**Hand-over after the visit to a restaurant chain**

The chain can't find enough waiting staff. It wants a self-driving robot that carries food from the kitchen to the tables and dishes back. It will own the robots, and its own technicians will repair them, so every hour of repair is on their bill. Volume: 600 a year.

**Load.** Four open levels, 10 kg on each. Their serving trays are 380 × 280 mm, with food up to 170 mm high.

**Duty.** 1.2 m/s, 11 hours on a charge. It charges overnight at their existing docks: 29.2 V, 5 A, through two sprung contacts, one 24 mm above the other, their middle 170 mm above the floor. Each presses with 10 N and may meet the robot 40 mm off centre.

**Room.** It must turn on the spot in a 900 mm aisle. At most 500 mm wide, 750 long, 1,350 high and 60 kg, so that two people can load it into a van.

**Floor.** Ramps of 5 degrees and door strips of 8 mm.

**Finding its way.** Their ceilings already carry infrared markers. It must also see legs and chairs over at least 240 degrees.

**Safety.** Fully laden, an emergency stop takes no more than 0.6 m on a dry, level floor. It holds itself on the ramp without power, yet staff can push it away with a flat battery. A spilled litre of soup must not reach the electrics.

**Repair.** One technician changes the battery in 15 minutes with hand tools.

**Money.** They will pay about €9,000, so our works cost must stay under €3,500.

**Our side.** We are a sheet-metal and tube shop. There is money for three or four hard tools, none the size of the machine's body. Final assembly is by hand.

# The design

## What the dining room asks of the drive

A piece-by-piece estimate gives about 52 kg, so I size on 52 kg empty and 92 laden.

- Ramp: 92 × 9.81 × sin 5° = 79 N, or 3.2 N m at each 165 mm wheel.
- Speed: 1.2 / (π × 0.165) = 2.3 turns a second, slow enough for direct drive.
- Energy: electronics 25 W and two open brakes 18 W at 25.6 V leave 12 W of a 55 W average for relays, converter losses and driving. 25.6 V × 30 Ah / 55 W = 14.0 h; 25 Ah would give 11.6, and 5% ageing would use up that margin. The dock's 29.2 V suits eight lithium iron phosphate cells in series. Each is five of 6 Ah side by side, 33 mm thick and 71 long; all forty make a block of 142 × 165 × 132 mm, in a case of 170 × 250 × 150.

## Turning in 900 mm

| Choice | Taken | Rejected | Why |
|---|---|---|---|
| Drive axle | middle, four castors | 200 behind the middle, two castors | the front corner would sweep 2 × √(480² + 200²) = 1,040 mm; now the head's rear corner sweeps 768 |
| Drive wheels | sprung | rigid | at a ramp's foot they must reach 9 mm below the castors |
| Motor | hub motor, 6 N m | gearmotor and belt | the hub has the torque; a belt is one more repair |
| Shell | folded sheet | moulding | no body-sized tool |

## Keeping the drive wheels on the floor

Each wheel trails on a milled arm, 148 mm behind a 16 mm shaft. A spring 198 mm behind the shaft presses it down: 18.5 mm × 4.25 N/mm = 79 N. With the hub's weight the tyre carries 79 × 198/148 + 34 = 140 N, about 143 with the arm. Payload goes to the castors.

Rubber buffers allow 12 mm down and 10 up at the wheel. At the lower stop the spring is almost slack and the tyre carries under 50 N.

Braking unloads a trailing arm. At 6 N m each tyre pushes 73 N, and its load falls to 143 − 73 × 70/148 = 108 N. A full stop therefore needs a friction of 0.67.

## Seeing under the food

The lidar stands in a slot across the nose, 223 to 277 mm above the floor. The slot's V-shaped back wall leaves 268 degrees free, but nothing can hold up the deck in front of it. So an inner tube frame carries the load, and its 30 × 20 longerons overhang the front cross member. With all loads on the shelves' front halves, a front rail brings about 172 N, 108 mm ahead of that member: 18.6 N m, or 26 MPa at the screw hole.

A depth camera looks out below the slot. The marker camera tops the head, above food and hands.

## Four levels between two side frames

The deck is the lowest level; three shelves hang between two closed tube loops. The front rails lean back, which opens the upper shelves to the guest. The price is overhang: the top shelf's front lugs sit at its middle. With 100 N on its front half they take 100 × 369/235 = 157 N. Half of that, 23 mm out from a lug's upright leg, puts about 120 MPa on the leg at its upper screw hole.

Shelves are aluminium: three in steel of the same 3 mm would add about 9 kg and, at 61, pass the mass limit.

## Soup above, boards below

A drip plate sealed to the walls lies under the deck, with a foam gasket between them. Liquid stays outside the gasket and leaves at the front corners. At the rear a hood sheds it clear of vents, switch and contacts. Moulded housings shut the wheel wells off from the wiring.

## Pieces, materials and processes

| Pieces | Material | Process, and what it asks |
|---|---|---|
| Shell, slot, cover | DC01, 1 mm | laser, fold; shell welded |
| Chassis plate | S235, 4 mm | laser, tap; flat |
| Inner frame | S235 tube, wall 1.5 | saw, weld; square ends |
| Rails, uprights, sills, post | S235 tube, wall 1.2 | bend or saw, weld |
| Rail elbows | cast steel, low-carbon grade | investment casting; a 21 mm radius is too tight to bend a 30 mm deep tube |
| Shelves | 5052, 3 mm | drawn, so no corner seams; 1,800 a year pay for the tool |
| Deck, drip plate, sill strips, vent hood, head, trays | 5052, 1.5–5 mm | laser, fold |
| Arms, pivot blocks, posts, fixed feet, camera tower | 6061 | mill, turn |
| Axle caps; shaft | S355; C45 | laser and mill; turn and grind |
| Wheel housings | PP, 2 mm | injection moulding; 1.5° draft, open-and-shut tool |
| Dock contacts; insulator | brass; acetal | mill; laser |
| Windows | acrylic | laser |
| Guards, battery guides, sensor bracket, post tie | DC01, 1.2–2.5 mm | laser, fold |
| Shelf lugs, post cap and plate, frame feet | S235, 2.5–8 mm | laser; lugs folded, feet tapped |
| Springs; circuit boards | spring steel; FR4 | coil; etch, solder |
| Buffers; insulator gasket | rubber; silicone | cheap knife dies |

That makes three hard tools: shelf, housing, elbow wax. Bought: hub motors with brakes, castors, batteries, computers, sensors, screen, switches, bushes and fasteners.

## Stopping, holding, pushing

The stop button's two contacts each drop one of two relays in series, so no computer is needed to cut the motors. Spring brakes of 6 N m then close, against 3.2 N m on the ramp. A button on the head opens them while held; a small reserve battery feeds it when the main one is flat.

Motor leads leave the hollow axles, loop under the chassis and rise through grommets. The head's leads run inside the rear post.

## Building and reaching it

Chassis, castors and electronics come first, then the shell and inner frame from above, and the running gear and fixed feet from below. Drip plate, side frames, shelves and head follow.

What is serviced goes in last. The battery drawer slides out at the rear after six cover screws and two of its own. With the robot raised, lidar and camera drop out below on one hatch, still plugged in. Six screws free the deck, which slides forward off the boards.

## Check against the brief

| Target | Verdict |
|---|---|
| 10 kg a level | to be tested; calculated only for the top lugs, 120 MPa, and the longerons, 26, where S235 yields at 235; jolts and fatigue must be worked out |
| Tray 380 × 280 | met: 337 wide; 437 long on the top shelf, where the head covers the rear |
| Food 170 high | met: 192 under the shelf studs |
| 1.2 m/s, 5° ramp | met on the level and uphill: 3.2 of 6 N m, 47 of 150 W; downhill only 0.8 m/s, which the chain has yet to accept |
| 8 mm strip | to be tested: two evenly laden castors need about 242 N, and more with the load in front; rated torque gives 145, peak 291, and 242 takes a friction of 0.6; the front-heavy case must be worked out, and may need larger castor wheels |
| 11 h | 14.0 h when new, and 11.2 once a fifth of the charge is lost to age; to be tested |
| Dock, 40 mm off | met: 45; a charge takes 30 Ah / 5 A = 6 h and a taper; the contacts' 20 N meet 145 N of braking |
| Markers, 240° view | marker reading to be tested; view met, 268° |
| Turn in 900 | met: 768 |
| 500 × 750 × 1,350 | met: 490 over the fixed feet, 660 over the stop button, 1,213 |
| 60 kg | met on the estimate of 52; to be weighed |
| Stop in 0.6 m | 1.2² × 92 / (2 × 145) = 0.46 m, plus about 0.05 while relays and brakes act; to be tested |
| Hold on ramp, push when flat | holding torque met; release to be tested |
| One litre of soup | to be tested |
| Battery in 15 min | to be tested |
| Three or four tools | met: three; the largest draws a shelf of 351 × 517, only 17 deep |
| €3,500 | not costed; folded shell, stock tube and few tools serve it, but parts and hours must be priced before release |

Trade-offs:

- On a wet floor the stop is longer, and down the ramp it would take about 1 m from full speed even when dry. So the controller must hold the robot to 0.8 m/s down ramps, find them marked on its map, and slow before them; its firmware isn't part of this design yet. That would give 0.8² × 92 / (2 × (145 − 79)) + 0.03 = 0.48 m, to be measured. It can't tell a wet floor, so staff must bar it from one until it is dry: on a ramp, a friction under 39.5 / (143 − 39.5 × 70/148) = 0.32 lets it slide even with its brakes shut. The chain hasn't agreed to that rule; without it the tyres need more grip.
- The springs make the empty, braked robot less steady. I estimate that it starts to lean at 60 N on the top rails from behind and 33 N from the front, or about 22 N once it has backed and its rear castors have swung inward. So it must start gently and back slowly. That is no help when a guest leans on it: on castors swung inward, a sideways push of 510 × 132 / 1,098 = 61 N, less what the lean takes, would topple it. So the chassis plate's corners reach out past the castors, and a fixed foot hangs from each, 12 mm above the floor: a door strip takes 8 of that, a ramp's foot 87 × tan 5° = 7.6. The soles' edges lie 243 mm from the middle. The robot leans 6° before it stands on two of them, and the drive wheel on that side still lifts with 158 N. With the centre of mass about 350 mm up, it then topples at (510 × 205 − 158 × 92) / 1,098 = 82 N; pushes from every side must be tested. A guest can lean harder, so this stays open: the chain must name the push to withstand, and ballast low down may be needed. Laden, each of the two feet carries 451 N, 41 mm out from a root 79 mm wide, which puts about 88 MPa on the plate.
- The castors have no brakes.
- A higher-carbon casting would harden beside the elbow welds, so the grade must be held.

design.py (build123d, millimetres) builds the pieces and their assembly, and ends with product, the parts list, where each made piece names the folder of its shop programs. Its other words: bodies: what moves as one, the first standing still; joins: how the copies of a body hold; joints: a tree, each at 0 in the pose drawn; flexible: thin and springy; stops: copies that meet at the end of a range; rolls: how it runs on the floor; springs: their two ends; cables: drawn only; order: each copy with the way it comes from, and how far; show: about six seconds of the product at work; along: threaded on before the wire is fixed; in_place: wound, tied or threaded where it sits; carries: the load of its use; yearly: how many are made in a year; spec: the ratings, loads, sizes and flows of such a product; drives: what moves each axis; tools: tool points with their payload. Part 1 of 4:

FILE: design.py
"""Open-frame restaurant delivery robot. It faces -y; +x is its left side."""
import functools
import math

from build123d import *


CLEAR = {3: 3.4, 4: 4.5, 5: 5.5, 6: 6.6}  # clearance holes, ISO 273 medium
LOOSE = {3: 4, 4: 5.5, 5: 6.5, 6: 8}  # clearance holes that meet folded or welded pieces
CLINCH_HOLE, CLINCH_HOLE_M6, STANDOFF_HOLE = 5.4, 8.7, 4.2  # for M4 and M6 self-clinching nuts, and M3 standoffs
RIVET_HOLE, RIVET_HOLE_M4, RIVET_HEAD = 7, 6, 1  # M5 and M4 blind rivet nuts
CLINCH_H = 2  # height of an M4 self-clinching nut
TAPPING_PILOT = 2.3  # for ST2.9 screws
EDGE_BREAK = 0.3  # cut edges that a hand meets are chamfered, brushed or tumbled by so much

# Shell
BODY_W, BODY_L = 400, 560
BODY_Z, DECK_Z = 110, 385  # underside and top of the base
BODY_H, SIDE_X, END_Y = DECK_Z - BODY_Z, BODY_W / 2, BODY_L / 2
SKIN, SKIN_R, NOSE_R = 1, 1.5, 18  # sheet, inside radius of its folds and of the lower front corners
SLOT_LOW, SLOT_HIGH = 113, 167  # lidar slot, above the underside
SLOT_END_Y, WALL_Y, WALL_HALF = -28, -174, 47  # the slot's back wall is a blunt V
WALL_SCREW_X, WALL_SCREW_Z = 34, 235
WINDOW_W, WINDOW_H, WINDOW_Z, WINDOW_LAP, PANE_T = 88, 32, 142, 6, 2
SEAM_Y, SEAM_X = -245, 185  # butt welds between the wraps and the nose band, ground flush
HEM_W, EAR_W, EAR_L, EAR_INSET = 7, 24, 30, 14  # bottom flange and its screw ears
SIDE_EAR_Y, END_EAR_X = 140, 90
LEDGE_W = 15  # top flange of the rear wall
DECK_T, DECK_GAP, DECK_HOLE, DECK_SINK = 3, 0.6, 4.8, 9
DECK_Y = (-END_Y, END_Y - LEDGE_W - DECK_GAP)
DECK_SEAM_Y, DECK_SEAM = -131, (0.6, 0.3)
TAPE_T, GASKET_T, SPACER_D = 3, 2, 8  # foam tape, squeezed by a third until deck or cover bears on the spacers round its screws
GASKET_W, GASKET_RING, DECK_NUT_ROOM = 8, 20, 10.5  # under the deck, and round each of its spacers; the drip plate's holes there
DRIP_T, SEAL_GAP, POST_GAP = 2, 2.5, 4  # drip plate under the deck, and its sealed gaps to the walls and the post
DRIP_TOP = DECK_Z - DECK_T - GASKET_T

# Rear wall
HATCH_W, HATCH_H, HATCH_Z = 216, 164, 201
COVER_W, COVER_H, COVER_LIP, COVER_TAPE, COVER_RING = 254, 182, 12, 6, 14
COVER_Y = END_Y + GASKET_T
COVER_SCREWS = [(x, z) for x in (-119, 119) for z in (-75, 0, 75)]
DOCK_W, DOCK_H, DOCK_R, DOCK_T, DOCK_Z, DOCK_SCREW_X = 140, 48, 8, 6, 170, 61
DOCK_SEAL_T, DOCK_SEAL_SQUEEZE = 1, 0.2
DOCK_Y = COVER_Y + SKIN + DOCK_SEAL_T - DOCK_SEAL_SQUEEZE
STRIP_L, STRIP_W, STRIP_T, STRIP_PITCH, STRIP_SCREW_X = 100, 10, 10, 24, 30
STRIP_THREAD, WASHER_T, TERMINAL_L, TERMINAL_R = 6.5, 0.8, 11, 2.1
DOCK_WINDOW = (2 * (STRIP_SCREW_X + TERMINAL_L + 9), STRIP_PITCH + 16, 4)  # in the cover, round the terminals: width, height and corner
SLEEVE_D = 6  # the contact screws clamp through brass, which carries the current
SWITCH_AT, SWITCH_HOLE = (150, 255), 23
SOCKET_AT, BARREL_HOLE = (150, 205), 16.2  # GX16 socket; the start button takes the same hole
VENTS = [(x, z) for x in (-106, -52, 52, 106) for z in (320, 330, 340, 350)]
VENT_L, VENT_W = 46, 4  # none lies over the switch or the socket
EAVE_W, EAVE_OUT, EAVE_T = 344, 24, 1.5  # the vent hood: what runs off the deck drips clear of vents, cover, contacts, switch and socket
EAVE_Z = (380, 360, 350, 308)  # its top edge, both folds of its roof, and its drip edge
EAVE_SCREWS = [(x, 372) for x in (-156, -52, 52, 156)]

# Chassis
CHASSIS_W, CHASSIS_L, CHASSIS_T, CHASSIS_R = 388, 548, 4, 25
CHASSIS_Z = BODY_Z - CHASSIS_T
FIXED_FOOT_D, FIXED_FOOT_GAP, FIXED_FOOT_PITCH = 20, 12, (470, 528)  # they clear ramps and door strips, and catch the robot when it is pushed over
CHASSIS_SIDE = [(CHASSIS_W / 2, 195), (245, 248), (245, CHASSIS_L / 2)]  # the plate's corners reach out to the fixed feet
GUARD_X, GUARD_L, GUARD_DEEP, GUARD_Z, GUARD_T, GUARD_FLANGE = 189, 192, 60, 36, 1.5, 20
GUARD_SCREWS = [(x, y) for x in (-46, -16) for y in (-107, 107)]  # from the guard's outer face
GUARD_TIE_W, GUARD_TIE_T, GUARD_TIE_EAR = 28, 2.5, (26, 20)
GROMMET_AT, GROMMET_HOLE, GROMMET_SPREAD = (113, 152), 32, 1.5  # the motor's plugs pass
WHEEL_CABLES = {"phases": (6.5, -3, 0), "sensors": (5, 3, -1.8), "brake": (3.5, 2.2, 3)}  # diameter, and place in the axle's bore

# Castors
CASTOR_X, CASTOR_Y, CASTOR_TRAIL = 157, 212, 25
CASTOR_D, CASTOR_W, CASTOR_HOOD = 75, 25, 62
CASTOR_PLATE, CASTOR_PITCH, CASTOR_HOLE, CASTOR_T, CASTOR_RACE = (67, 77), (51.5, 61.5), 8.2, 2.5, 7  # the stock plate of a 75 mm castor
CASTOR_WASHER_T = 1.6
BEAM_L, BEAM_Y = 340, -154  # a tube stiffens the chassis between the front castors and the frame's legs

# Hub motor, a 6.5 inch servo wheel as sold; its z runs outward from the wheel's inner face
WHEEL_D, WHEEL_W, TRACK = 165, 46, 302
AXLE_Z, WHEEL_X = WHEEL_D / 2, (TRACK - WHEEL_W) / 2
RIM_D, DISH_D, DISH_DEEP = 136, 122, 6
RIM_BED_D, RIM_FLANGE, HUB_WALL = 130, 4, 3  # the tread is vulcanised on between two flanges
STATOR_D, STACK, AIR_GAP, BRAKE_D, BRAKE_OUT = 112, 24, 0.5, 92, 12
BRAKE_OHMS = 72  # the coil of the 6 N m spring brake
AXLE_D, AXLE_FLATS, AXLE_START, AXLE_FLAT_END = 20, 18, -46, -15.5
AXLE_BORE, AXLE_MOUTH = 13, 10  # the leads are potted this far in

# Suspension: the body stands on its four castors, and each drive wheel trails on an arm that a coil spring presses to the floor
PIVOT_Y, PIVOT_Z, PIVOT_D, PIVOT_PLAY, END_PLAY = -148, 70, 16, 0.03, 0.2  # shaft f7
BUSH_D, BUSH_L, BUSH_FLANGE, BUSH_WALL = 18, 12, 24, 1
CARRIER_T, CARRIER_BOSS, CARRIER_WAIST_Z, CARRIER_TOP_Z, STEM_W, GROOVE_R = 30, 15, 92, 104, 46, 5.5
CARRIER_X = WHEEL_X + AXLE_START + CARRIER_T / 2
BLOCK_T, BLOCK_EAR, BLOCK_W, BLOCK_BOSS, SET_SCREW_L = 20, 14, 26, 15, 8
BLOCK_SCREWS = [(0, 25), (0, 63)]  # behind the pivot
BLOCK_X = CARRIER_X - CARRIER_T / 2 - BUSH_WALL - END_PLAY - BLOCK_T / 2
PIVOT_HALF = CARRIER_X + CARRIER_T / 2 + BUSH_WALL + END_PLAY
CAP_T, CAP_GAP, POST_THREAD = 10, 0.5, 17
CAP_Z = AXLE_Z - AXLE_FLATS / 2 - CAP_T
CAP_SCREWS = [(x, y) for x in (-7, 7) for y in (-16.5, 16.5)]
SPRING_D, SPRING_WIRE, SPRING_COILS, SPRING_FREE = 30, 2.5, 4.5, 54  # 4.25 N/mm and 79 N as fitted: each tyre carries 143 N, empty or laden
SEAT_D, SEAT_DEEP, SEAT_PAD = 31, 3, 36  # the spring's pocket in the axle cap's tail
SPRING_Z = CAP_Z + CAP_T - SEAT_DEEP
SPRING_L = CHASSIS_Z - SPRING_Z
BUFFER_D, BUFFER_T, BUFFER_BORE, BUFFER_Y, TRAVEL = 22, 3, 9.5, 50, (-17.5, 14.5)  # the axle cap's tail travels between two buffers
STOP_STEM, STOP_EYE, STOP_THREAD, END_WASHER_T = 10, 14, 12, 2
BUFFER_Z = (CAP_Z + TRAVEL[0] - BUFFER_T, SPRING_Z + TRAVEL[1])
SWING = [round(math.degrees(math.atan2(way, BUFFER_Y + BUFFER_D / 2 - PIVOT_Y)), 1) for way in TRAVEL]

# Wheel housings: they shut the wells in the chassis off from the battery and the wiring
HOUSING_T, HOUSING_R, HOUSING_DRAFT, HOUSING_LIP, HOUSING_PLAY = 2, 1, 1.5, 3, 0.5
ARCH_Z, ARCH_R, ARCH_W = AXLE_Z + 10, 89, 57  # round the tyre at the top of its travel
BULGE_R, BULGE_X = BRAKE_D / 2 + 5, WHEEL_X - BRAKE_OUT - 3  # round the brake
STEP_X, STEP_L, STEP_H = WHEEL_X + AXLE_START - 3, STEM_W + 20, 8  # over the carrier, and under the battery's runner
ARCH_L = 2 * math.sqrt(ARCH_R ** 2 - (BODY_Z - ARCH_Z) ** 2)
HOUSING_FLANGE = [(189, 102), (130, 102), (122, 94), (109.5, 94), (109.5, 41), (72, 41)]
HOUSING_SCREWS = [(x, s * y) for x, y in ((115, 87), (183, 96)) for s in (-1, 1)]

# Battery: strapped into a tray that slides out through the rear hatch
BATTERY_VOLTS, OUTLET_AT, GAUGE_AT = 25.6, (55, 104), (-55, 104)
BATTERY_W, BATTERY_L, BATTERY_H, BATTERY_Y, BATTERY_R = 170, 250, 150, 95, 4
PAN_T, PAN_PLAY, PAN_WALL, PAN_TONGUE = 2, 0.5, 25, (84, 24)
PAN_BACK, PAN_GRIP, PAN_SCREW_X, PAN_SCREW_Z = (208, 56), (90, 26), 98, 14  # rear flange, its hand hole and its screws
RUNNER_T, RUNNER_H, RUNNER_WALL, RUNNER_X, RUNNER_Y = 1.2, 12, 23, (50, 68, 88.5), (-30, 248)
RUNNER_SCREWS = [(58, -110), (58, 110)]
PAN_Z = BODY_Z + RUNNER_H
HOOK_W, HOOK_T, HOOK_FOOT, HOOK_LIP, HOOK_PLAY = 60, 2, 22, 14, 1
HOOK_Y, HOOK_SCREWS = BATTERY_Y - BATTERY_L / 2 - PAN_TONGUE[1] - 4, [(-20, -13), (20, -13)]
STRAP_W, STRAP_T, STRAP_X = 25, 1.5, 20

# Electronics bay
TRAY_Z, TRAY_T = 280, 3
TRAY_HALF = [(145, -58), (170, -38), (170, 92), (100, 92), (100, 184), (112, 184), (112, 208)]
PILLAR_D, PILLAR_X, PILLAR_Y = 12, 103, (-48, 72, 196)
STANDOFF_H, BOARD_T, BOARD_INSET, BOARD_HOLE = 12, 1.6, 5, 3.2
BOARD_Z = TRAY_Z + STANDOFF_H
POWER_SIZE, POWER_AT = (130, 110), (100, 20)
DRIVER_SIZE, DRIVER_AT = (90, 100), [(48, 151), (-48, 151)]
COMPUTER_SIZE, COMPUTER_AT = (146, 102), (-91, 20)  # 3.5 inch single-board format
COMPUTER_SOCKETS, COMPUTER_SOCKET_H = [(x, y) for x in (-40, 0, 40) for y in (-42, 42)], 13
IMU_SIZE, IMU_PITCH = (24, 40, 12), 32
RESERVE_SIZE, RESERVE_AT, RESERVE_LEAD, RESERVE_STRAP_W = (42, 53, 30), (8, 60), (14, 19), 16  # opens the brakes when the main battery is flat
POWER_PLUGS = {"battery": (42, 45), "left drive": (-54, 18), "right drive": (-54, 6), "dock": (56, 30), "socket": (57, 16), "main switch": (56, 4),
               "stop loop": (-22, 11), "left logic": (8, 7), "right logic": (-5, 7), "head": (-56, -8), "computer": (-56, -21), "status": (-8, -48), "lidar": (16, -47),
               "reserve": (27, -47), "release": (39, -47)}
DRIVER_PLUGS = {"supply": (-30, 37.5), "phases": (0, 41), "sensors": (-2, -43), "can": (23, -43), "logic": (-21.5, -44), "brake": (39, -22)}
PLUG_H = {"battery": 15, "phases": 15, "supply": 10, "left drive": 10, "right drive": 10, "main switch": 13}

# Sensors
LIDAR_Y, LIDAR_D, LIDAR_RING = -222, 55, 67
LIDAR_HOLE, LIDAR_LIP, LIDAR_GRIP, LIDAR_COLLAR = 62, 2, 0.5, 63
LIDAR_Z, LIDAR_BASE, LIDAR_H, LIDAR_PITCH = 190, 56, 80, 36
BRACKET_W, BRACKET_T, BRACKET_Y, BRACKET_FOOT, BRACKET_TOP = 76, 2, -252, 20, 60
BRACKET_SCREWS = [(-26, -10), (26, -10)]
NOTCH_W, NOTCH_Y, SENSOR_LAP, SENSOR_REAR_LAP = 104, -166, 20, 7  # lidar and camera drop out of the chassis on their hatch
SENSOR_SCREWS = [(s * (NOTCH_W + SENSOR_LAP) / 2, y) for s in (1, -1) for y in (-262, -190)]
DEPTH_CAMERA, DEPTH_PITCH, DEPTH_PLUG = (86, 25, 20), 45, (12, 7, 24)  # its USB-C plug points rearward through the bracket
MOUNT = (10, 15, 10)  # cable tie mounts behind the slot wall

# Inner frame
TUBE, TUBE_WALL, TUBE_R, FOOT_T = 20, 1.5, 2.5, 8
SILL_STRIP_T = DECK_Z - DRIP_TOP
FRAME_TOP = DRIP_TOP - DRIP_T
FRAME_Z = FRAME_TOP - TUBE / 2  # middle of the top tubes
FRAME_X, LONGERON_W = 188.5, 30  # middle of the side frames; the longerons reach further in, under the deck
FRAME_PLAY = 3  # between the welded frame and each side of the welded shell
LONGERON_X = SIDE_X - SKIN - FRAME_PLAY - LONGERON_W / 2
LONGERON_Y = (-274, 262)
NOSE_Y = LONGERON_Y[0] + TUBE / 2
CROSS_Y = (-143, 90, 243)
LEGS = [(s * x, y) for x, y in ((BLOCK_X, CROSS_Y[0] + TUBE), (113, CROSS_Y[1] + TUBE), (113, CROSS_Y[2] - TUBE)) for s in (1, -1)]  # the front pair stands on the pivot blocks
LEG_L = 255
BRACE_Z = 296
POST_PLATE_W, POST_PLATE_T, POST_PLATE_Z = 60, 4, (292, 373)
POST_SCREWS = [(x, z) for x in (-11, 11) for z in (316, 349)]
DECK_SCREW_X = (148, 118, 90)  # into rivet nuts in the front, middle and rear cross member

# Side frames and post
RAIL_W, RAIL_H, RAIL_WALL, RAIL_R = 20, 30, 1.2, 2  # across the robot, and in the frame's plane
RAIL_FOOT_Y, RAIL_LEAN, CREST_Z = -251, 15, 1083  # on the centre line
RAIL_BENDS = [(1040, 24), (170, 51)]  # radius and angle, from below
UPRIGHT_Y, ELBOW_R, ELBOW_WALL = 263, 21, 2
SILL_SCREW_Y, PLUG_HOLE = (-143, 22, 187), 10
INNER_X = FRAME_X - RAIL_W / 2
LUG_X = INNER_X - RIVET_HEAD
POST_W, POST_D, POST_Y, POST_Z = 40, 20, 268, (300, 1041)
POST_CAP_W, POST_CAP_Y, POST_CAP_T = 84, (-19, 62), 4
DUCT, HEAD_GROMMET_HOLE = (35, 19), (32, 16)  # cable way into the head; an RJ45 plug passes with its boot
TIE_T, TIE_Z, TIE_DEEP, TIE_TAB, TIE_GUSSET, TIE_SCREW_Z = 2, (1013, 1038), 25, 14, 14, 998

# Shelves
SHELF_Z, SHELF_Y, SHELF_RIM, SHELF_T = (593, 818, 1023), (-262, 255), 17, 3
SHELF_FRONT_R, SHELF_REAR_R = 28, 14
SHELF_EDGE_R = 7  # drawn over a punch of R4
SHELF_W = 351  # 3 clear of each side frame
LUG_W, LUG_T, LUG_PITCH, LUG_EDGE = 20, 2.5, 13, 6
LUG_DROP = (11, 23)  # the screws' heads lie below the lug's bend
LUG_LEDGE, LUG_SEAT, LUG_SLOT, LUG_REACH, STUD_X = 37, 30, (9.5, 20), 27, 153  # the shelf lies on the lugs, its studs in their slots

# Head; its origin lies on its floor, under the camera
HEAD_Y, HEAD_W, HEAD_T = 269, 220, 2
HEAD_Z = POST_Z[1] + POST_CAP_T + HEAD_T
HEAD_H = 118
HEAD_OUTLINE = [(99, 1), (41.5, HEAD_H), (-41.5, HEAD_H), (-87, 1)]
GLASS, DISPLAY = (210, 116, 1.2), (190, 102, 7)
TOWER_D, TOWER_H = 70, 48
TOWER_BORE, TOWER_PCD, TOWER_THREAD, SKYLIGHT_D = 56, 63, 8, 64
BUTTON_X = -74
RELEASE_X = 75  # brake release on the rear face, under the thumb of a hand that pushes the robot
CHEEK_FLANGE = 20
HOOD_SCREWS = [(x, y) for x in (98, -98) for y in (-60, 72)]
HEAD_SCREWS = [(x, y) for x in (-30, 30) for y in (24, 52)]
SCREEN_BOARD_SIZE, SCREEN_BOARD_AT = (100, 60), (-4, 42)
SCREEN_BOARD_SOCKETS, SCREEN_BOARD_SOCKET_H = [(x, y) for x in (-32, -16, 16, 32) for y in (-24, 24)], 6
JACK, JACK_AT = 16, (-32, -21)  # upright RJ45 jack
SPEAKER, SPEAKER_AT, SPEAKER_PITCH = (36, 60, 18), (69, 50), 50
CAMERA_PITCH, CAMERA_LEAD = 28, 12
STOP_HOLE, AERIAL_X, AERIAL_HOLE = 22.3, -60, 8.5  # IEC 60947-5-1 hole for the stop button

UP, DOWN = (Align.CENTER, Align.CENTER, Align.MIN), (Align.CENTER, Align.CENTER, Align.MAX)
CUT = Mode.SUBTRACT


def grid(dx, dy, at=(0, 0)):
    return [(at[0] + i * dx / 2, at[1] + j * dy / 2) for i in (-1, 1) for j in (-1, 1)]


def pair(dx, dy, at=(0, 0)):
    return [(at[0] + i * dx / 2, at[1] + i * dy / 2) for i in (1, -1)]


def both_sides(*spots):
    return [(s * x, y) for s in (1, -1) for x, y in spots]


def circle_of(pcd, count):
    return [(pcd / 2 * math.cos(k * math.tau / count), pcd / 2 * math.sin(k * math.tau / count)) for k in range(count)]


def board_holes(size, at=(0, 0)):
    return grid(size[0] - 2 * BOARD_INSET, size[1] - 2 * BOARD_INSET, at)


def sin(degrees):
    return math.sin(math.radians(degrees))


def cos(degrees):
    return math.cos(math.radians(degrees))


def rail_arcs():
    """The front rail's bends as (centre, radius, lean at the start, angle), from the rail's foot."""
    leans = [RAIL_LEAN, RAIL_LEAN + RAIL_BENDS[0][1]]
    z = CREST_Z - DECK_Z - sum(r * (sin(a + turn) - sin(a)) for a, (r, turn) in zip(leans, RAIL_BENDS))
    y, arcs = z * sin(RAIL_LEAN) / cos(RAIL_LEAN), []
    for a, (r, turn) in zip(leans, RAIL_BENDS):
        centre = (y + r * cos(a), z - r * sin(a))
        arcs.append((centre, r, a, turn))
        y, z = centre[0] - r * cos(a + turn), centre[1] + r * sin(a + turn)
    return arcs


def rail_y(z):
    """How far the rail's centre line lies behind its foot, z above the deck."""
    for (cy, cz), r, a, _ in reversed(rail_arcs()):
        if z >= cz + r * sin(a):
            return cy - math.sqrt(r * r - (z - cz) ** 2)
    return z * sin(RAIL_LEAN) / cos(RAIL_LEAN)


def head_face(k):
    """The outside of the hood's rear (0), top (1) or front (2)."""
    (y0, z0), (y1, z1) = HEAD_OUTLINE[k:k + 2]
    return Plane((0, (y0 + y1) / 2, (z0 + z1) / 2), x_dir=(1, 0, 0), z_dir=(0, z1 - z0, y0 - y1))


CASTORS = both_sides((CASTOR_X, -CASTOR_Y), (CASTOR_X, CASTOR_Y))
CASTOR_SCREWS = [p for at in CASTORS for p in grid(*CASTOR_PITCH, at)]
GUARD_HOLES = both_sides(*[(GUARD_X + x, y) for x, y in GUARD_SCREWS])
RUNNER_HOLES = both_sides(*[(x, sum(RUNNER_Y) / 2 + y) for x, y in RUNNER_SCREWS]) + [(x, HOOK_Y + y) for x, y in HOOK_SCREWS]
BRACKET_HOLES = [(x, BRACKET_Y + y) for x, y in BRACKET_SCREWS]
HOUSING_HOLES = both_sides(*HOUSING_SCREWS)
CHASSIS_THREADS = GUARD_HOLES + RUNNER_HOLES + SENSOR_SCREWS + HOUSING_HOLES  # M4
STOP_POSTS, BLOCK_NUTS = both_sides((CARRIER_X, BUFFER_Y)), both_sides((BLOCK_X, PIVOT_Y + BLOCK_SCREWS[1][1]))
PILLARS, GROMMETS = both_sides(*[(PILLAR_X, y) for y in PILLAR_Y]), both_sides(GROMMET_AT)
FIXED_FEET = grid(*FIXED_FOOT_PITCH)
FRONT_WRAP_NUTS = pair(0, 2 * SIDE_EAR_Y, (SIDE_X - EAR_INSET, 0)) + pair(2 * END_EAR_X, 0, (0, EAR_INSET - END_Y))
REAR_WRAP_NUTS = [(-x, -y) for x, y in FRONT_WRAP_NUTS]
DECK_SCREWS = both_sides(*zip(DECK_SCREW_X, CROSS_Y))
SILL_SCREWS = both_sides(*[(FRAME_X, y) for y in SILL_SCREW_Y])
TRAY_STANDOFFS = board_holes(POWER_SIZE, POWER_AT) + board_holes(COMPUTER_SIZE, COMPUTER_AT) + [p for at in DRIVER_AT for p in board_holes(DRIVER_SIZE, at)]
FRONT_LUGS = [(rail_y(z - sum(LUG_DROP) / 2 - DECK_Z), z - DECK_Z) for z in SHELF_Z]
RAIL_NUTS = [(y, z - drop) for y, z in FRONT_LUGS for drop in LUG_DROP]
UPRIGHT_NUTS = [p for z in SHELF_Z for p in pair(LUG_PITCH, 0, (0, z - LUG_DROP[0] - DECK_Z))] + [(0, TIE_SCREW_Z - DECK_Z)]
SHELF_STUDS = [both_sides((STUD_X, RAIL_FOOT_Y + y), (STUD_X, UPRIGHT_Y - LUG_REACH)) for y, _ in FRONT_LUGS]
WALL_SCREWS = both_sides((WALL_SCREW_X, WALL_SCREW_Z))
STRIP_SCREWS = grid(2 * STRIP_SCREW_X, STRIP_PITCH)
WALL_LINE = [(SKIN - SIDE_X, SLOT_END_Y), (-WALL_HALF, WALL_Y), (WALL_HALF, WALL_Y), (SIDE_X - SKIN, SLOT_END_Y)]
CROSS_L, BRACE_L, UPRIGHT_L = 2 * LONGERON_X - LONGERON_W, 2 * LEGS[4][0] + TUBE, CREST_Z - ELBOW_R - DECK_Z
SILL_Y = (RAIL_FOOT_Y + rail_y(RAIL_H / 2) + RAIL_H / 2 / cos(RAIL_LEAN), UPRIGHT_Y - RAIL_H / 2)


# Sketches that several pieces share

def beside(points, t):
    """The same line, t further to its left."""
    ways = [(Vector(b) - Vector(a)).normalized() for a, b in zip(points, points[1:])]
    left = [Vector(-w.Y, w.X) for w in ways]
    moved = [Vector(p) + (m + n) * (t / (1 + m.dot(n))) for p, m, n in zip(points, left[:1] + left, left + left[-1:])]
    return [(p.X, p.Y) for p in moved]


def folded(plane, points, t, radii=None):
    """Section of a folded sheet: one face runs along the points, the metal lies to their left. Inside radii are t unless given."""
    other = beside(points, t)
    with BuildSketch(plane) as section:
        Polygon(*points, *reversed(other), align=None)
        for k, r in enumerate(radii or [t] * (len(points) - 2), 1):
            a, b, c = map(Vector, points[k - 1:k + 2])
            outside, inside = (points[k], other[k]) if (b - a).cross(c - b).Z > 0 else (other[k], points[k])
            fillet(section.vertices().sort_by_distance((*inside, 0))[0], r)
            fillet(section.vertices().sort_by_distance((*outside, 0))[0], r + t)
    return section.sketch


def outline(points, radii=0, plane=Plane.XY):
    """A polygon with one corner radius, or one for each corner."""
    with BuildSketch(plane) as shape:
        Polygon(*points, align=None)
        for p, r in zip(points, radii if isinstance(radii, (list, tuple)) else [radii] * len(points)):
            if r:
                fillet(shape.vertices().sort_by_distance((*p, 0))[0], r)
    return shape.sketch


def half_section(*points):
    """(radius, z) round the section of a turned piece."""
    return outline(points, plane=Plane.XZ)


def circles(d, spots=((0, 0),), plane=Plane.XY):
    with BuildSketch(plane) as shape:
        with Locations(*spots):
            Circle(d / 2)
    return shape.sketch


def rectangles(w, h, r=0, spots=((0, 0),), plane=Plane.XY):
    """Rectangles with corners of r; at half the width they are slots."""
    with BuildSketch(plane) as shape:
        with Locations(*spots):
            if 2 * r == min(w, h):
                SlotOverall(max(w, h), min(w, h), rotation=0 if w > h else 90)
            elif r:
                RectangleRounded(w, h, r)
            else:
                Rectangle(w, h)
    return shape.sketch


def tube_section(plane, w=TUBE, h=TUBE, wall=TUBE_WALL, r=TUBE_R):
    with BuildSketch(plane) as section:
        RectangleRounded(w, h, r)
        RectangleRounded(w - 2 * wall, h - 2 * wall, r - wall, mode=CUT)
    return section.sketch


def across(y):
    """The plane at y, with x to the right and z up; its normal points forward."""
    return Plane.XZ.offset(-y)


PITCH = {3: 0.5, 4: 0.7, 5: 0.8, 6: 1}


def tap_drill_depth(d, depth):
    return depth + 2 * PITCH[d]


@functools.cache
def tapped_hole(d, depth):
    """A blind thread from z = 0 down, with the tap drill's end under it."""
    core, end = (d - PITCH[d]) / 2, tap_drill_depth(d, depth)
    with BuildPart() as hole:
        revolve(half_section((0, 0), (d / 2, 0), (d / 2, -depth), (core, -depth), (core, -end), (0, -end - 0.6 * core)), Axis.Z)
    return hole.part


# Chassis

def make_chassis_plate():
    wide, long = (size / 2 + HOUSING_T + HOUSING_PLAY for size in (ARCH_W, ARCH_L))
    hub = BRAKE_D / 2 + 2
    well = [(TRACK / 2 + wide, long), (TRACK / 2 - wide, long), (TRACK / 2 - wide, hub), (BULGE_X, hub), (BULGE_X, STEP_L / 2), (STEP_X, STEP_L / 2)]
    well += [(x, -y) for x, y in reversed(well)]
    side, tip = [(x, -y) for x, y in reversed(CHASSIS_SIDE)] + CHASSIS_SIDE, FIXED_FOOT_D / 2
    with BuildPart() as plate:
        extrude(outline(side + [(-x, y) for x, y in reversed(side)], [tip, tip, CHASSIS_R, CHASSIS_R, tip, tip] * 2), CHASSIS_T)
        for s in (1, -1):  # wheel and carrier rise through the plate
            extrude(outline([(s * x, y) for x, y in well], 3), CHASSIS_T, both=True, mode=CUT)
        extrude(rectangles(NOTCH_W, CHASSIS_L + 2 * NOTCH_Y, 16, [(0, -CHASSIS_L / 2)]), CHASSIS_T, mode=CUT)
        for d, spots in ((4, CHASSIS_THREADS), (CLINCH_HOLE_M6, CASTOR_SCREWS + BLOCK_NUTS), (CLEAR[6], STOP_POSTS + PILLARS + FIXED_FEET), (LOOSE[6], LEGS),
                         (LOOSE[4], FRONT_WRAP_NUTS + REAR_WRAP_NUTS), (GROMMET_HOLE, GROMMETS)):
            extrude(circles(d, spots), CHASSIS_T, mode=CUT)
    return plate.part


def make_castor_beam():
    return cross_tube(BEAM_L)


def make_fixed_foot():
    high = CHASSIS_Z - FIXED_FOOT_GAP
    with BuildPart() as foot:
        Cylinder(FIXED_FOOT_D / 2, high, align=UP)
        chamfer(foot.edges().sort_by(Axis.Z)[0], 2)
        with Locations((0, 0, high)):
            add(tapped_hole(6, POST_THREAD), mode=CUT)
    return foot.part


def raised(edges):
    return edges.filter_by(lambda edge: edge.center().Z > 1)


def housing_arch(inner, outer, r, grow):
    """A drum round the axle between two drafted sides, as far as it stands above the chassis."""
    with BuildPart() as drum:
        extrude(rectangles(outer - inner + 2 * grow, 3 * r, 0, [((inner + outer) / 2, 0)]), r, taper=HOUSING_DRAFT)
        with Locations(Location((0, 0, ARCH_Z - BODY_Z), (0, 90, 0))):
            Cylinder(r + grow, SIDE_X, align=UP, mode=Mode.INTERSECT)
        fillet(raised(drum.edges()), HOUSING_R + grow)
    return drum.part


def housing_room(grow=0):
    """The room for tyre, brake and carrier, or with a wall round it."""
    with BuildPart() as room:
        extrude(rectangles(WHEEL_X - STEP_X + 2 * grow, STEP_L + 2 * grow, 0, [((WHEEL_X + STEP_X) / 2, 0)]), STEP_H + grow, taper=HOUSING_DRAFT)
        fillet(raised(room.edges()), HOUSING_R + grow)
        for sizes in ((BULGE_X, TRACK / 2, BULGE_R), ((TRACK - ARCH_W) / 2, (TRACK + ARCH_W) / 2, ARCH_R)):
            add(housing_arch(*sizes, grow))
            fillet(raised(room.edges(Select.NEW)), HOUSING_R + HOUSING_T - grow)
    return room.part


def housing_flange():
    return outline(HOUSING_FLANGE + [(x, -y) for x, y in reversed(HOUSING_FLANGE)], 4)


def make_wheel_housing():
    """Its flange is bedded in sealant on the chassis (z = 0). A lip locates it in the well, and leads what the tyre throws back to the floor."""
    middle = [(TRACK / 2, 0)]
    with BuildPart() as housing:
        extrude(housing_flange(), HOUSING_T)
        add(housing_room(HOUSING_T))
        fillet(raised(housing.edges(Select.NEW)), HOUSING_R)
        add(housing_room(), mode=CUT)
        extrude(rectangles(ARCH_W + 2 * HOUSING_T, ARCH_L + 2 * HOUSING_T, HOUSING_R + HOUSING_T, middle), -HOUSING_LIP)
        extrude(rectangles(ARCH_W, ARCH_L, 0, middle), -HOUSING_LIP, mode=CUT)
        extrude(rectangles(ARCH_W, 2 * BULGE_R + 4, 0, [(BULGE_X, 0)]), -HOUSING_LIP, mode=CUT)
        extrude(circles(LOOSE[4], HOUSING_SCREWS), HOUSING_T, mode=CUT)
    return housing.part


def make_sensor_hatch():
    """Its rear corners are cut off, so that it drops past the pivot blocks."""
    x, rear = NOTCH_W / 2 + SENSOR_LAP, NOTCH_Y + SENSOR_REAR_LAP
    half = [(x, -CHASSIS_L / 2), (x, rear - SENSOR_LAP), (x - SENSOR_LAP, rear)]
    with BuildPart() as hatch:
        extrude(outline(half + [(-u, v) for u, v in reversed(half)], 5), BRACKET_T)
        extrude(circles(LOOSE[4], SENSOR_SCREWS + BRACKET_HOLES), BRACKET_T, mode=CUT)
    return hatch.part


def make_wheel_guard():
    """Hangs under the chassis; its outer face is x = 0."""
    half, fold = GUARD_L / 2, 2 * GUARD_T
    with BuildPart() as guard:
        extrude(folded(Plane.XY.offset(-fold), [(-GUARD_DEEP, -half), (0, -half), (0, half), (-GUARD_DEEP, half)], GUARD_T), GUARD_Z - CHASSIS_Z + fold)
        flange = extrude(folded(Plane.YZ.offset(-GUARD_DEEP), [(half + GUARD_FLANGE, 0), (half - GUARD_T, 0), (half - GUARD_T, -2 * fold)], GUARD_T), GUARD_DEEP - 2 * fold)
        mirror(flange, Plane.XZ)
        extrude(circles(LOOSE[4], GUARD_SCREWS), -GUARD_T, mode=CUT)
    return guard.part


def make_guard_tie():
    """Joins the guards' lower front edges; its ears lie behind their end walls, at y = 0."""
    t, (wide, high), start = GUARD_TIE_T, GUARD_TIE_EAR, GUARD_X - GUARD_DEEP + 2
    half = [(start - 4, -GUARD_T), (start - 4, 3 * t), (start + wide, 3 * t), (start + wide, 6 * t), (start - 6, 6 * t), (start - 16, GUARD_TIE_W - GUARD_T)]
    with BuildPart() as tie:
        extrude(outline(half + [(-x, y) for x, y in reversed(half)]), t)
        ear = extrude(folded(Plane.YZ.offset(start), [(0, high), (0, 0), (4 * t, 0)], t), wide)
        mirror(ear, Plane.YZ)
    return tie.part


def make_battery_tray():
    """A drawer: its tongue goes under the hook, and its rear flange, with a hand hole, against the runners."""
    x, front, back = BATTERY_W / 2 + PAN_PLAY + PAN_T, -BATTERY_L / 2 - PAN_PLAY - PAN_T, RUNNER_Y[1] + PAN_T - BATTERY_Y
    floor, lip = x - 3 * PAN_T, PAN_TONGUE[0] / 2 + 3
    half = [(PAN_TONGUE[0] / 2 - 8, -BATTERY_L / 2 - PAN_TONGUE[1]), (PAN_TONGUE[0] / 2, front - 8), (PAN_TONGUE[0] / 2, front + 6), (floor, front + 6), (floor, back - 6)]
    with BuildPart() as tray:
        extrude(outline(half + [(-u, v) for u, v in reversed(half)]), PAN_T)
        extrude(folded(Plane.XZ, [(-x, PAN_WALL), (-x, 0), (x, 0), (x, PAN_WALL)], PAN_T), BATTERY_L / 2 - 20, both=True)
        for start in (lip, -floor):
            extrude(folded(Plane.YZ.offset(start), [(front, PAN_WALL), (front, 0), (front + 8, 0)], PAN_T), floor - lip)
        extrude(folded(Plane.YZ, [(back - 8, 0), (back, 0), (back, 8)], PAN_T), floor, both=True)
        extrude(rectangles(PAN_BACK[0], PAN_BACK[1] - 6, 4, [(0, PAN_BACK[1] / 2 + 3)], across(back)), PAN_T)
        extrude(rectangles(*PAN_GRIP, PAN_GRIP[1] / 2, [(0, PAN_BACK[1] / 2 + 1)], across(back)), PAN_T, mode=CUT)
        extrude(circles(LOOSE[4], both_sides((PAN_SCREW_X, PAN_SCREW_Z)), across(back)), PAN_T, mode=CUT)
        extrude(rectangles(STRAP_W + 5, 4, 2, grid(2 * STRAP_X, BATTERY_L + 4)), PAN_T, mode=CUT)
    return tray.part


def make_battery_runner():
    """A ledge level with the hatch, and a guide wall with a tab at each end, so that it serves on either side."""
    t, half, (foot, riser, wall) = RUNNER_T, (RUNNER_Y[1] - RUNNER_Y[0]) / 2, RUNNER_X
    top, tab = RUNNER_H + RUNNER_WALL, PAN_SCREW_X + 8
    with BuildPart() as runner:
        extrude(folded(Plane.XZ, [(foot, 0), (riser, 0), (riser, RUNNER_H - t), (wall + t, RUNNER_H - t), (wall + t, top)], t), half - 6, both=True)
        extrude(folded(Plane.XY.offset(top), [(tab, half), (wall, half), (wall, -half), (tab, -half)], t), 2 * (PAN_SCREW_Z - RUNNER_WALL))
        extrude(circles(CLINCH_HOLE, [(PAN_SCREW_X, RUNNER_H + PAN_SCREW_Z)], Plane.XZ), half, both=True, mode=CUT)
        extrude(circles(LOOSE[4], RUNNER_SCREWS), t, mode=CUT)
    return runner.part


def make_tray_hook():
    under = RUNNER_H + PAN_T + HOOK_PLAY
    with BuildPart() as hook:
        extrude(folded(Plane.YZ, [(-HOOK_FOOT, 0), (0, 0), (0, under), (HOOK_LIP, under)], HOOK_T), HOOK_W / 2, both=True)
        extrude(circles(CLEAR[4], HOOK_SCREWS), HOOK_T, mode=CUT)
    return hook.part


def make_sensor_bracket():
    """Carries the depth camera on its web (y = 0) and the lidar on top."""
    top = LIDAR_Z - CHASSIS_Z
    with BuildPart() as bracket:
        extrude(folded(Plane.YZ, [(BRACKET_T - BRACKET_FOOT, 0), (BRACKET_T, 0), (BRACKET_T, top - BRACKET_T), (BRACKET_TOP, top - BRACKET_T)], BRACKET_T), BRACKET_W / 2, both=True)
        extrude(circles(CLINCH_HOLE, BRACKET_SCREWS), BRACKET_T, mode=CUT)
        extrude(circles(CLEAR[3], pair(DEPTH_PITCH, 0, (0, WINDOW_Z - CHASSIS_Z)), Plane.XZ), -BRACKET_T, mode=CUT)
        extrude(rectangles(DEPTH_PLUG[0] + 6, DEPTH_PLUG[1] + 6, 3, [(0, WINDOW_Z - CHASSIS_Z)], Plane.XZ), -BRACKET_T, mode=CUT)
        extrude(circles(CLEAR[3], grid(LIDAR_PITCH, LIDAR_PITCH, (0, LIDAR_Y - BRACKET_Y)), Plane.XY.offset(top)), -BRACKET_T, mode=CUT)
    return bracket.part


# Suspension

def carrier_outline():
    """(y, z) and corner radii, anticlockwise; the axle's flat lies against the floor of the groove."""
    rear, foot, boss, flat = STEM_W / 2, CAP_Z + CAP_T + CAP_GAP, CARRIER_BOSS, 7
    groove, floor = AXLE_D / 2 + 0.05, AXLE_Z + AXLE_FLATS / 2
    eye = [(PIVOT_Y + y, PIVOT_Z + z, 0) for y, z in ((-flat, boss), (-boss, flat), (-boss, -flat), (-flat, -boss), (flat, -boss))]
    return [(rear, CARRIER_TOP_Z, 0), (-rear, CARRIER_TOP_Z, 0), (-rear - 8, CARRIER_WAIST_Z, 8), *eye, (-rear - 5, foot, 8),
            (-groove - 0.5, foot, 0), (-groove, foot + 0.5, 0), (-groove, floor, GROOVE_R), (groove, floor, GROOVE_R), (groove, foot + 0.5, 0), (groove + 0.5, foot, 0), (rear, foot, 0)]


def pivot_bore(d, width):
    """A reamed bore along the pivot, with a lead-in at each end."""
    r, half = d / 2, width / 2
    with BuildPart() as bore:
        revolve(outline([(-half, 0), (half, 0), (half, r + 0.5), (half - 0.5, r), (0.5 - half, r), (-half, r + 0.5)]), Axis.X)
    return bore.part


def make_wheel_carrier():
    corners = carrier_outline()
    with BuildPart() as carrier:
        extrude(outline([c[:2] for c in corners], [c[2] for c in corners], Plane.YZ), CARRIER_T / 2, both=True)
        with Locations((0, PIVOT_Y, PIVOT_Z)):
            add(pivot_bore(BUSH_D, CARRIER_T), mode=CUT)
        with Locations(*below(CAP_Z + CAP_T + CAP_GAP, CAP_SCREWS)):
            add(tapped_hole(6, POST_THREAD), mode=CUT)
    return carrier.part


def axle_cap_blank():
    front = -STEM_W / 2 - 2
    with BuildPart() as blank:
        extrude(rectangles(CARRIER_T, BUFFER_Y - front, 3, [(0, (front + BUFFER_Y) / 2)]), CAP_T)
        extrude(circles(SEAT_PAD, [(0, BUFFER_Y)]), CAP_T)
        extrude(circles(STOP_EYE, [(0, BUFFER_Y)]), CAP_T, mode=CUT)
    return blank.part


def make_axle_cap():
    """Clamps the axle; its tail runs on round the stop post, and seats the spring."""
    with BuildPart() as cap:
        add(axle_cap_blank())
        extrude(circles(CLEAR[6], CAP_SCREWS), CAP_T, mode=CUT)
        extrude(circles(SEAT_D, [(0, BUFFER_Y)], Plane.XY.offset(CAP_T)), -SEAT_DEEP, mode=CUT)
    return cap.part


def make_suspension_spring():
    """Stands round the stop post, between the axle cap and the chassis."""
    return ring(SPRING_D - 2 * SPRING_WIRE, SPRING_D, SPRING_L, 0)


def block_outline():
    """(y, z) from the pivot, and corner radii, anticlockwise."""
    top, end, half, flat = CHASSIS_Z - PIVOT_Z, BLOCK_SCREWS[1][1] + 9, BLOCK_W / 2, 7
    return [(end, top, 0), (-half, top, 0), (-half, -flat, 0), (-flat, -BLOCK_BOSS, 0), (flat, -BLOCK_BOSS, 0), (half, -flat, 0), (half, top - BLOCK_EAR, 6), (end, top - BLOCK_EAR, 0)]


def make_pivot_block():
    corners = block_outline()
    with BuildPart() as block:
        extrude(outline([c[:2] for c in corners], [c[2] for c in corners], Plane.YZ), BLOCK_T / 2, both=True)
        add(pivot_bore(PIVOT_D, BLOCK_T), mode=CUT)
        extrude(circles(CLEAR[6], BLOCK_SCREWS), CHASSIS_Z - PIVOT_Z, mode=CUT)
        extrude(circles(6), -BLOCK_BOSS, mode=CUT)  # M6 set screw
    return block.part


def pivot_shaft_profile():
    r = (PIVOT_D - PIVOT_PLAY) / 2
    return [(r - 0.8, -PIVOT_HALF), (r, 0.8 - PIVOT_HALF), (r, PIVOT_HALF - 0.8), (r - 0.8, PIVOT_HALF)]


def make_pivot_shaft():
    with BuildPart() as shaft:
        revolve(half_section((0, -PIVOT_HALF), *pivot_shaft_profile(), (0, PIVOT_HALF)), Axis.Z)
        with Locations(Location((0, 0, -PIVOT_HALF), (180, 0, 0)), Pos(0, 0, PIVOT_HALF)):
            add(tapped_hole(6, POST_THREAD), mode=CUT)
    return shaft.part


def stop_post_profile():
    r, head, shoulder, top = STOP_STEM / 2, BUFFER_D / 2, BUFFER_Z[1] + BUFFER_T - BUFFER_Z[0], CHASSIS_Z - BUFFER_Z[0]
    return [(r - 0.4, 0), (r, 0.4), (r, shoulder), (head - 0.5, shoulder), (head, shoulder + 0.5), (head, top - 0.5), (head - 0.5, top)]


def make_stop_post():
    profile = stop_post_profile()
    with BuildPart() as post:
        revolve(half_section((0, 0), *profile, (0, profile[-1][1])), Axis.Z)
        with Locations(Rot(180, 0, 0), Pos(0, 0, profile[-1][1])):
            add(tapped_hole(6, STOP_THREAD), mode=CUT)
    return post.part


def make_buffer():
    with BuildPart() as buffer:
        Cylinder(BUFFER_D / 2, BUFFER_T, align=UP)
        Hole(BUFFER_BORE / 2)
    return buffer.part


# Electronics bay

def make_tray_pillar():
    with BuildPart() as pillar:
        Cylinder(PILLAR_D / 2, TRAY_Z - BODY_Z, align=UP)
        chamfer(pillar.edges().filter_by(GeomType.CIRCLE), 0.5)
        with Locations(Rot(180, 0, 0), Pos(0, 0, TRAY_Z - BODY_Z)):
            add(tapped_hole(6, POST_THREAD), mode=CUT)
    return pillar.part


def make_electronics_tray():
    with BuildPart() as tray:
        extrude(outline(TRAY_HALF + [(-x, y) for x, y in reversed(TRAY_HALF)], 4), TRAY_T)
        for d, spots in ((CLEAR[6], PILLARS), (STANDOFF_HOLE, TRAY_STANDOFFS), (3, pair(0, IMU_PITCH))):
            extrude(circles(d, spots), TRAY_T, mode=CUT)
        extrude(rectangles(RESERVE_STRAP_W + 5, 4, 2, pair(0, RESERVE_SIZE[1] + 4, RESERVE_AT)), TRAY_T, mode=CUT)
    return tray.part


def make_power_board():
    with BuildPart() as board:
        extrude(rectangles(*POWER_SIZE), BOARD_T)
        extrude(circles(BOARD_HOLE, board_holes(POWER_SIZE)), BOARD_T, mode=CUT)
    return board.part


def make_wheel_driver_board():
    with BuildPart() as board:
        extrude(rectangles(*DRIVER_SIZE), BOARD_T)
        extrude(circles(BOARD_HOLE, board_holes(DRIVER_SIZE)), BOARD_T, mode=CUT)
    return board.part


# Shell; z = 0 is its underside

FOLD = SKIN + SKIN_R


def bottom_flange(reach, length, ear_at):
    """The inward flange under a wall at x = reach, with two ears for clinch nuts."""
    with BuildPart() as flange:
        extrude(folded(Plane.XZ, [(reach - HEM_W, 0), (reach, 0), (reach, 2 * FOLD)], SKIN, [SKIN_R]), length / 2, both=True)
        extrude(rectangles(EAR_W - FOLD - 1, EAR_L, 3, pair(0, 2 * ear_at, (reach - (EAR_W + FOLD + 1) / 2, 0))), SKIN)
        extrude(circles(CLINCH_HOLE, pair(0, 2 * ear_at, (reach - EAR_INSET, 0))), SKIN, mode=CUT)
    return flange.part


def make_front_wrap():
    """The left side, and the front band above the lidar slot; the deck laps over its lowered edge."""
    line = [(-SIDE_X, SEAM_Y), (-SIDE_X, -END_Y), (SIDE_X, -END_Y), (SIDE_X, END_Y), (SEAM_X, END_Y)]
    with BuildPart() as wrap:
        extrude(folded(Plane.XY.offset(FOLD), [(SIDE_X, SEAM_Y), *line[3:]], SKIN, [SKIN_R]), SLOT_LOW - FOLD)
        extrude(folded(Plane.XY.offset(SLOT_LOW), [(SIDE_X, SLOT_END_Y), *line[3:]], SKIN, [SKIN_R]), SLOT_HIGH - SLOT_LOW)
        extrude(folded(Plane.XY.offset(SLOT_HIGH), line, SKIN, [SKIN_R] * 3), BODY_H - SLOT_HIGH)
        add(bottom_flange(SIDE_X, -2 * SEAM_Y, SIDE_EAR_Y))
        extrude(rectangles(2 * INNER_X, 2 * SILL_STRIP_T, 0, [(0, BODY_H)], across(-END_Y)), -SKIN, mode=CUT)
    return wrap.part


def make_nose_band():
    """The front below the lidar slot, with its two round corners."""
    line = [(-SIDE_X, SEAM_Y), (-SIDE_X, -END_Y), (SIDE_X, -END_Y), (SIDE_X, SEAM_Y)]
    with BuildPart() as band:
        extrude(folded(Plane.XY.offset(FOLD), line, SKIN, [NOSE_R, NOSE_R]), SLOT_LOW - FOLD)
        add(bottom_flange(END_Y, BODY_W - 2 * (END_Y + SEAM_Y), END_EAR_X), rotation=(0, 0, -90))
        extrude(rectangles(WINDOW_W, WINDOW_H, 1, [(0, WINDOW_Z - BODY_Z)], across(-END_Y)), -SKIN, mode=CUT)
    return band.part


def make_rear_wrap():
    """The right side and the rear wall."""
    wall = Plane((0, END_Y, -BODY_Z), x_dir=(1, 0, 0), z_dir=(0, -1, 0))
    ledge = [(END_Y, BODY_H - 2 * FOLD), (END_Y, BODY_H), (END_Y - LEDGE_W, BODY_H)]
    with BuildPart() as wrap:
        extrude(folded(Plane.XY.offset(FOLD), [(SEAM_X, END_Y), (-SIDE_X, END_Y), (-SIDE_X, SEAM_Y)], SKIN, [SKIN_R]), BODY_H - FOLD)
        extrude(rectangles(BODY_W, 4 * FOLD, 0, [(0, END_Y)], Plane.XY.offset(BODY_H)), -FOLD, mode=CUT)
        for start in (-SEAM_X, POST_W / 2 + SEAL_GAP):
            extrude(folded(Plane.YZ.offset(start), ledge, SKIN, [SKIN_R]), SEAM_X - POST_W / 2 - SEAL_GAP)
        extrude(outline([(-END_Y, SLOT_LOW), (SLOT_END_Y, SLOT_LOW), (SLOT_END_Y, SLOT_HIGH), (-END_Y, SLOT_HIGH)], plane=Plane.YZ.offset(-SIDE_X)), SKIN, mode=CUT)
        add(bottom_flange(SIDE_X, -2 * SEAM_Y, SIDE_EAR_Y), rotation=(0, 0, 180))
        add(bottom_flange(END_Y, 2 * SEAM_X, END_EAR_X), rotation=(0, 0, 90))
        for opening in (rectangles(HATCH_W, HATCH_H, 4, [(0, HATCH_Z)], wall), rectangles(VENT_L, VENT_W, VENT_W / 2, VENTS, wall), circles(SWITCH_HOLE, [SWITCH_AT], wall),
                        circles(BARREL_HOLE, [SOCKET_AT], wall), circles(CLINCH_HOLE, [(x, HATCH_Z + z) for x, z in COVER_SCREWS] + EAVE_SCREWS, wall)):
            extrude(opening, SKIN, mode=CUT)
    return wrap.part

def make_vent_hood():
    """Its flange is bedded in sealant on the rear wall (y = 0); the air passes from below."""
    t, (top, root, brow, edge) = EAVE_T, EAVE_Z
    x, y = EAVE_W / 2 - t, EAVE_OUT - t
    with BuildPart() as hood:
        extrude(folded(Plane.YZ, [(0, top), (0, root), (y, brow), (y, edge)], t), x - 2 * t, both=True)
        extrude(folded(Plane.XY.offset(edge), [(-x, 0.5), (-x, y), (x, y), (x, 0.5)], t), brow - edge - 2 * t)
        extrude(circles(LOOSE[4], EAVE_SCREWS, Plane.XZ), -t, mode=CUT)
    return hood.part


def slot_outline(r):
    x, y = SIDE_X - SKIN, SKIN - END_Y
    back = beside(WALL_LINE, SKIN)
    return outline([(-x, y), (x, y), WALL_LINE[-1], *reversed(back), WALL_LINE[0]], (r, r))


def make_slot_floor():
    with BuildPart() as floor:
        extrude(slot_outline(NOSE_R), SKIN)
        extrude(circles(LIDAR_HOLE, [(0, LIDAR_Y)]), SKIN, mode=CUT)
    return floor.part


def make_slot_ceiling():
    with BuildPart() as ceiling:
        extrude(slot_outline(SKIN_R), SKIN)
    return ceiling.part


def make_slot_wall():
    with BuildPart() as wall:
        extrude(folded(Plane.XY, WALL_LINE, SKIN, [SKIN_R] * 2), SLOT_HIGH - SLOT_LOW)
        extrude(circles(LOOSE[3], both_sides((WALL_SCREW_X, WALL_SCREW_Z - BODY_Z - SLOT_LOW)), across(WALL_Y)), -SKIN, mode=CUT)
    return wall.part


def make_front_window():
    with BuildPart() as pane:
        extrude(rectangles(WINDOW_W + 2 * WINDOW_LAP, WINDOW_H + 2 * WINDOW_LAP, 3), PANE_T)
    return pane.part


def round_the_post(x, front, rear, gap):
    half = [(x, front), (x, rear), (POST_W / 2 + gap, rear), (POST_W / 2 + gap, POST_Y - POST_D / 2 - gap)]
    return outline(half + [(-u, v) for u, v in reversed(half)], SKIN_R)


DRIP_X, DRIP_Y = SIDE_X - SKIN - SEAL_GAP, (SKIN + SEAL_GAP - END_Y, END_Y - LEDGE_W - SEAL_GAP)


def deck_blank():
    with BuildPart() as blank:
        extrude(round_the_post(INNER_X - DECK_GAP, *DECK_Y, 1), DECK_T)
    return blank.part


def make_deck():
    """Lies between the sills: without its six screws it slides out forward and bares the boards."""
    with BuildPart() as deck:
        add(deck_blank())
        with Locations(*above(DECK_T, DECK_SCREWS)):
            CounterSinkHole(DECK_HOLE / 2, DECK_SINK / 2, counter_sink_angle=90)
        extrude(rectangles(BODY_W, DECK_SEAM[0], 0, [(0, DECK_SEAM_Y)], Plane.XY.offset(DECK_T)), -DECK_SEAM[1], mode=CUT)
    return deck.part


def make_drip_plate():
    """Lies under every seam of the deck. What runs in stays outside the gasket, and leaves under the deck's front corners."""
    with BuildPart() as plate:
        extrude(round_the_post(DRIP_X, *DRIP_Y, POST_GAP), DRIP_T)
        for front, rear in zip(CROSS_Y, CROSS_Y[1:]):
            extrude(rectangles(CROSS_L, rear - front - TUBE, 6, [(0, (front + rear) / 2)]), DRIP_T, mode=CUT)
        extrude(circles(DECK_NUT_ROOM, DECK_SCREWS), DRIP_T, mode=CUT)  # filled with sealant round the deck's spacers
        extrude(circles(12, SILL_SCREWS), DRIP_T, mode=CUT)  # the rivet nuts' heads and a washer on each lie here
    return plate.part


def make_sill_strip():
    """Carries a side frame, flush with the deck; it is bedded in sealant."""
    with BuildPart() as strip:
        extrude(rectangles(DRIP_X - INNER_X, DRIP_Y[1] - DRIP_Y[0], SKIN_R, [((DRIP_X + INNER_X) / 2, sum(DRIP_Y) / 2)]), SILL_STRIP_T)
        extrude(circles(LOOSE[5], SILL_SCREWS[:3]), SILL_STRIP_T, mode=CUT)
    return strip.part


def make_service_cover():
    """A lip along the top and the bottom keeps it flat on its gasket."""
    dock, half = (0, DOCK_Z - HATCH_Z), COVER_H / 2
    with BuildPart() as cover:
        extrude(folded(Plane.YZ, [(-half, COVER_LIP), (-half, 0), (half, 0), (half, COVER_LIP)], SKIN, [SKIN_R] * 2), COVER_W / 2, both=True)
        fillet(cover.edges().filter_by(Axis.Y).group_by(Axis.Z)[-1], 5)
        extrude(circles(LOOSE[4], COVER_SCREWS), SKIN, mode=CUT)
        extrude(circles(CLINCH_HOLE, pair(2 * DOCK_SCREW_X, 0, dock)), SKIN, mode=CUT)
        extrude(rectangles(*DOCK_WINDOW, [dock]), SKIN, mode=CUT)
    return cover.part


def make_insulator_gasket():
    with BuildPart() as gasket:
        extrude(rectangles(DOCK_W, DOCK_H, DOCK_R), DOCK_SEAL_T)
        extrude(circles(CLEAR[4], pair(2 * DOCK_SCREW_X, 0)), DOCK_SEAL_T, mode=CUT)
        extrude(rectangles(*DOCK_WINDOW), DOCK_SEAL_T, mode=CUT)
    return gasket.part


def make_contact_insulator():
    with BuildPart() as block:
        extrude(rectangles(DOCK_W, DOCK_H, DOCK_R), DOCK_T)
        extrude(circles(CLEAR[4], pair(2 * DOCK_SCREW_X, 0)), DOCK_T, mode=CUT)
        extrude(circles(SLEEVE_D + 0.3, STRIP_SCREWS), DOCK_T, mode=CUT)
    return block.part


def make_charging_contact():
    """Bedded in sealant on the insulator."""
    with BuildPart() as strip:
        extrude(rectangles(STRIP_L, STRIP_W, STRIP_W / 2), -STRIP_T)
        chamfer(strip.faces().sort_by(Axis.Z)[0].edges(), 1)
        with Locations(*pair(2 * STRIP_SCREW_X, 0)):
            add(tapped_hole(4, STRIP_THREAD), mode=CUT)
    return strip.part


# Inner frame

def make_frame_foot():
    with BuildPart() as foot:
        extrude(rectangles(TUBE, TUBE, TUBE_R), FOOT_T)
        Hole(6 / 2)
    return foot.part


def make_frame_leg():
    with BuildPart() as leg:
        extrude(tube_section(Plane.XY), LEG_L)
    return leg.part


def cross_tube(length, screw_x=None):
    with BuildPart() as tube:
        extrude(tube_section(Plane.YZ), length / 2, both=True)
        if screw_x:
            extrude(circles(RIVET_HOLE_M4, pair(2 * screw_x, 0)), TUBE, mode=CUT)
    return tube.part


def make_front_cross_member():
    return cross_tube(CROSS_L, DECK_SCREW_X[0])


def make_middle_cross_member():
    return cross_tube(CROSS_L, DECK_SCREW_X[1])


def make_end_cross_member():
    return cross_tube(CROSS_L, DECK_SCREW_X[2])


def make_rear_brace():
    return cross_tube(BRACE_L)


def make_left_longeron():
    with BuildPart() as tube:
        extrude(tube_section(across(LONGERON_Y[1]), LONGERON_W), LONGERON_Y[1] - LONGERON_Y[0])
        extrude(circles(RIVET_HOLE, [(FRAME_X - LONGERON_X, y) for y in SILL_SCREW_Y]), TUBE, mode=CUT)
    return tube.part


def make_right_longeron():
    with BuildPart() as tube:
        mirror(make_left_longeron(), Plane.YZ)
    return tube.part


def make_post_plate():
    low, high = POST_PLATE_Z
    with BuildPart() as plate:
        extrude(rectangles(POST_PLATE_W, high - low, 3, [(0, (high - low) / 2)]), POST_PLATE_T)
        extrude(circles(CLEAR[5], [(x, z - low) for x, z in POST_SCREWS]), POST_PLATE_T, mode=CUT)
    return plate.part


# Side frames and post

@functools.cache
def make_left_rail():
    """Its foot on the deck is the origin."""
    start = Vector(0, sin(RAIL_LEAN), cos(RAIL_LEAN)) * -RAIL_H
    with BuildPart() as rail:
        with BuildLine(Plane.YZ) as path:
            arcs = [CenterArc(centre, r, 180 - lean, -turn) for centre, r, lean, turn in rail_arcs()]
            Line((start.Y, start.Z), arcs[0] @ 0)
            Line(arcs[1] @ 1, (UPRIGHT_Y - ELBOW_R - RAIL_FOOT_Y, CREST_Z - DECK_Z))
        sweep(tube_section(Plane(start, x_dir=(1, 0, 0), z_dir=-start), RAIL_W, RAIL_H, RAIL_WALL, RAIL_R), path.wire())
        split(bisect_by=Plane.XY)
        extrude(circles(RIVET_HOLE, RAIL_NUTS, Plane.YZ), -RAIL_W, mode=CUT)
    return rail.part


def make_right_rail():
    with BuildPart() as rail:
        mirror(make_left_rail(), Plane.YZ)
    return rail.part


def elbow_core():
    """The room in the elbow: round outside and square inside, so that each half draws out straight."""
    inner, outer = ELBOW_R - RAIL_H / 2 + ELBOW_WALL, ELBOW_R + RAIL_H / 2 - ELBOW_WALL
    with BuildPart() as room:
        with BuildSketch():
            Circle(outer)
            Rectangle(outer, outer, align=Align.MIN, mode=Mode.INTERSECT)
            Rectangle(inner, inner, align=Align.MIN, mode=CUT)
        extrude(amount=RAIL_W / 2 - ELBOW_WALL, both=True)
        fillet(room.edges().filter_by(Plane.XY).filter_by(lambda edge: min(edge.center().X, edge.center().Y) > 1), 1)
    return room.part


def make_rail_elbow():
    with BuildPart() as elbow:
        revolve(rectangles(RAIL_H, RAIL_W, RAIL_R, [(ELBOW_R, 0)], Plane.XZ), Axis.Z, 90)
        add(elbow_core(), mode=CUT)
    return elbow.part


def make_upright():
    with BuildPart() as tube:
        extrude(tube_section(Plane.XY, RAIL_W, RAIL_H, RAIL_WALL, RAIL_R), UPRIGHT_L)
        extrude(circles(RIVET_HOLE, UPRIGHT_NUTS, Plane.YZ), -RAIL_W, mode=CUT)
    return tube.part
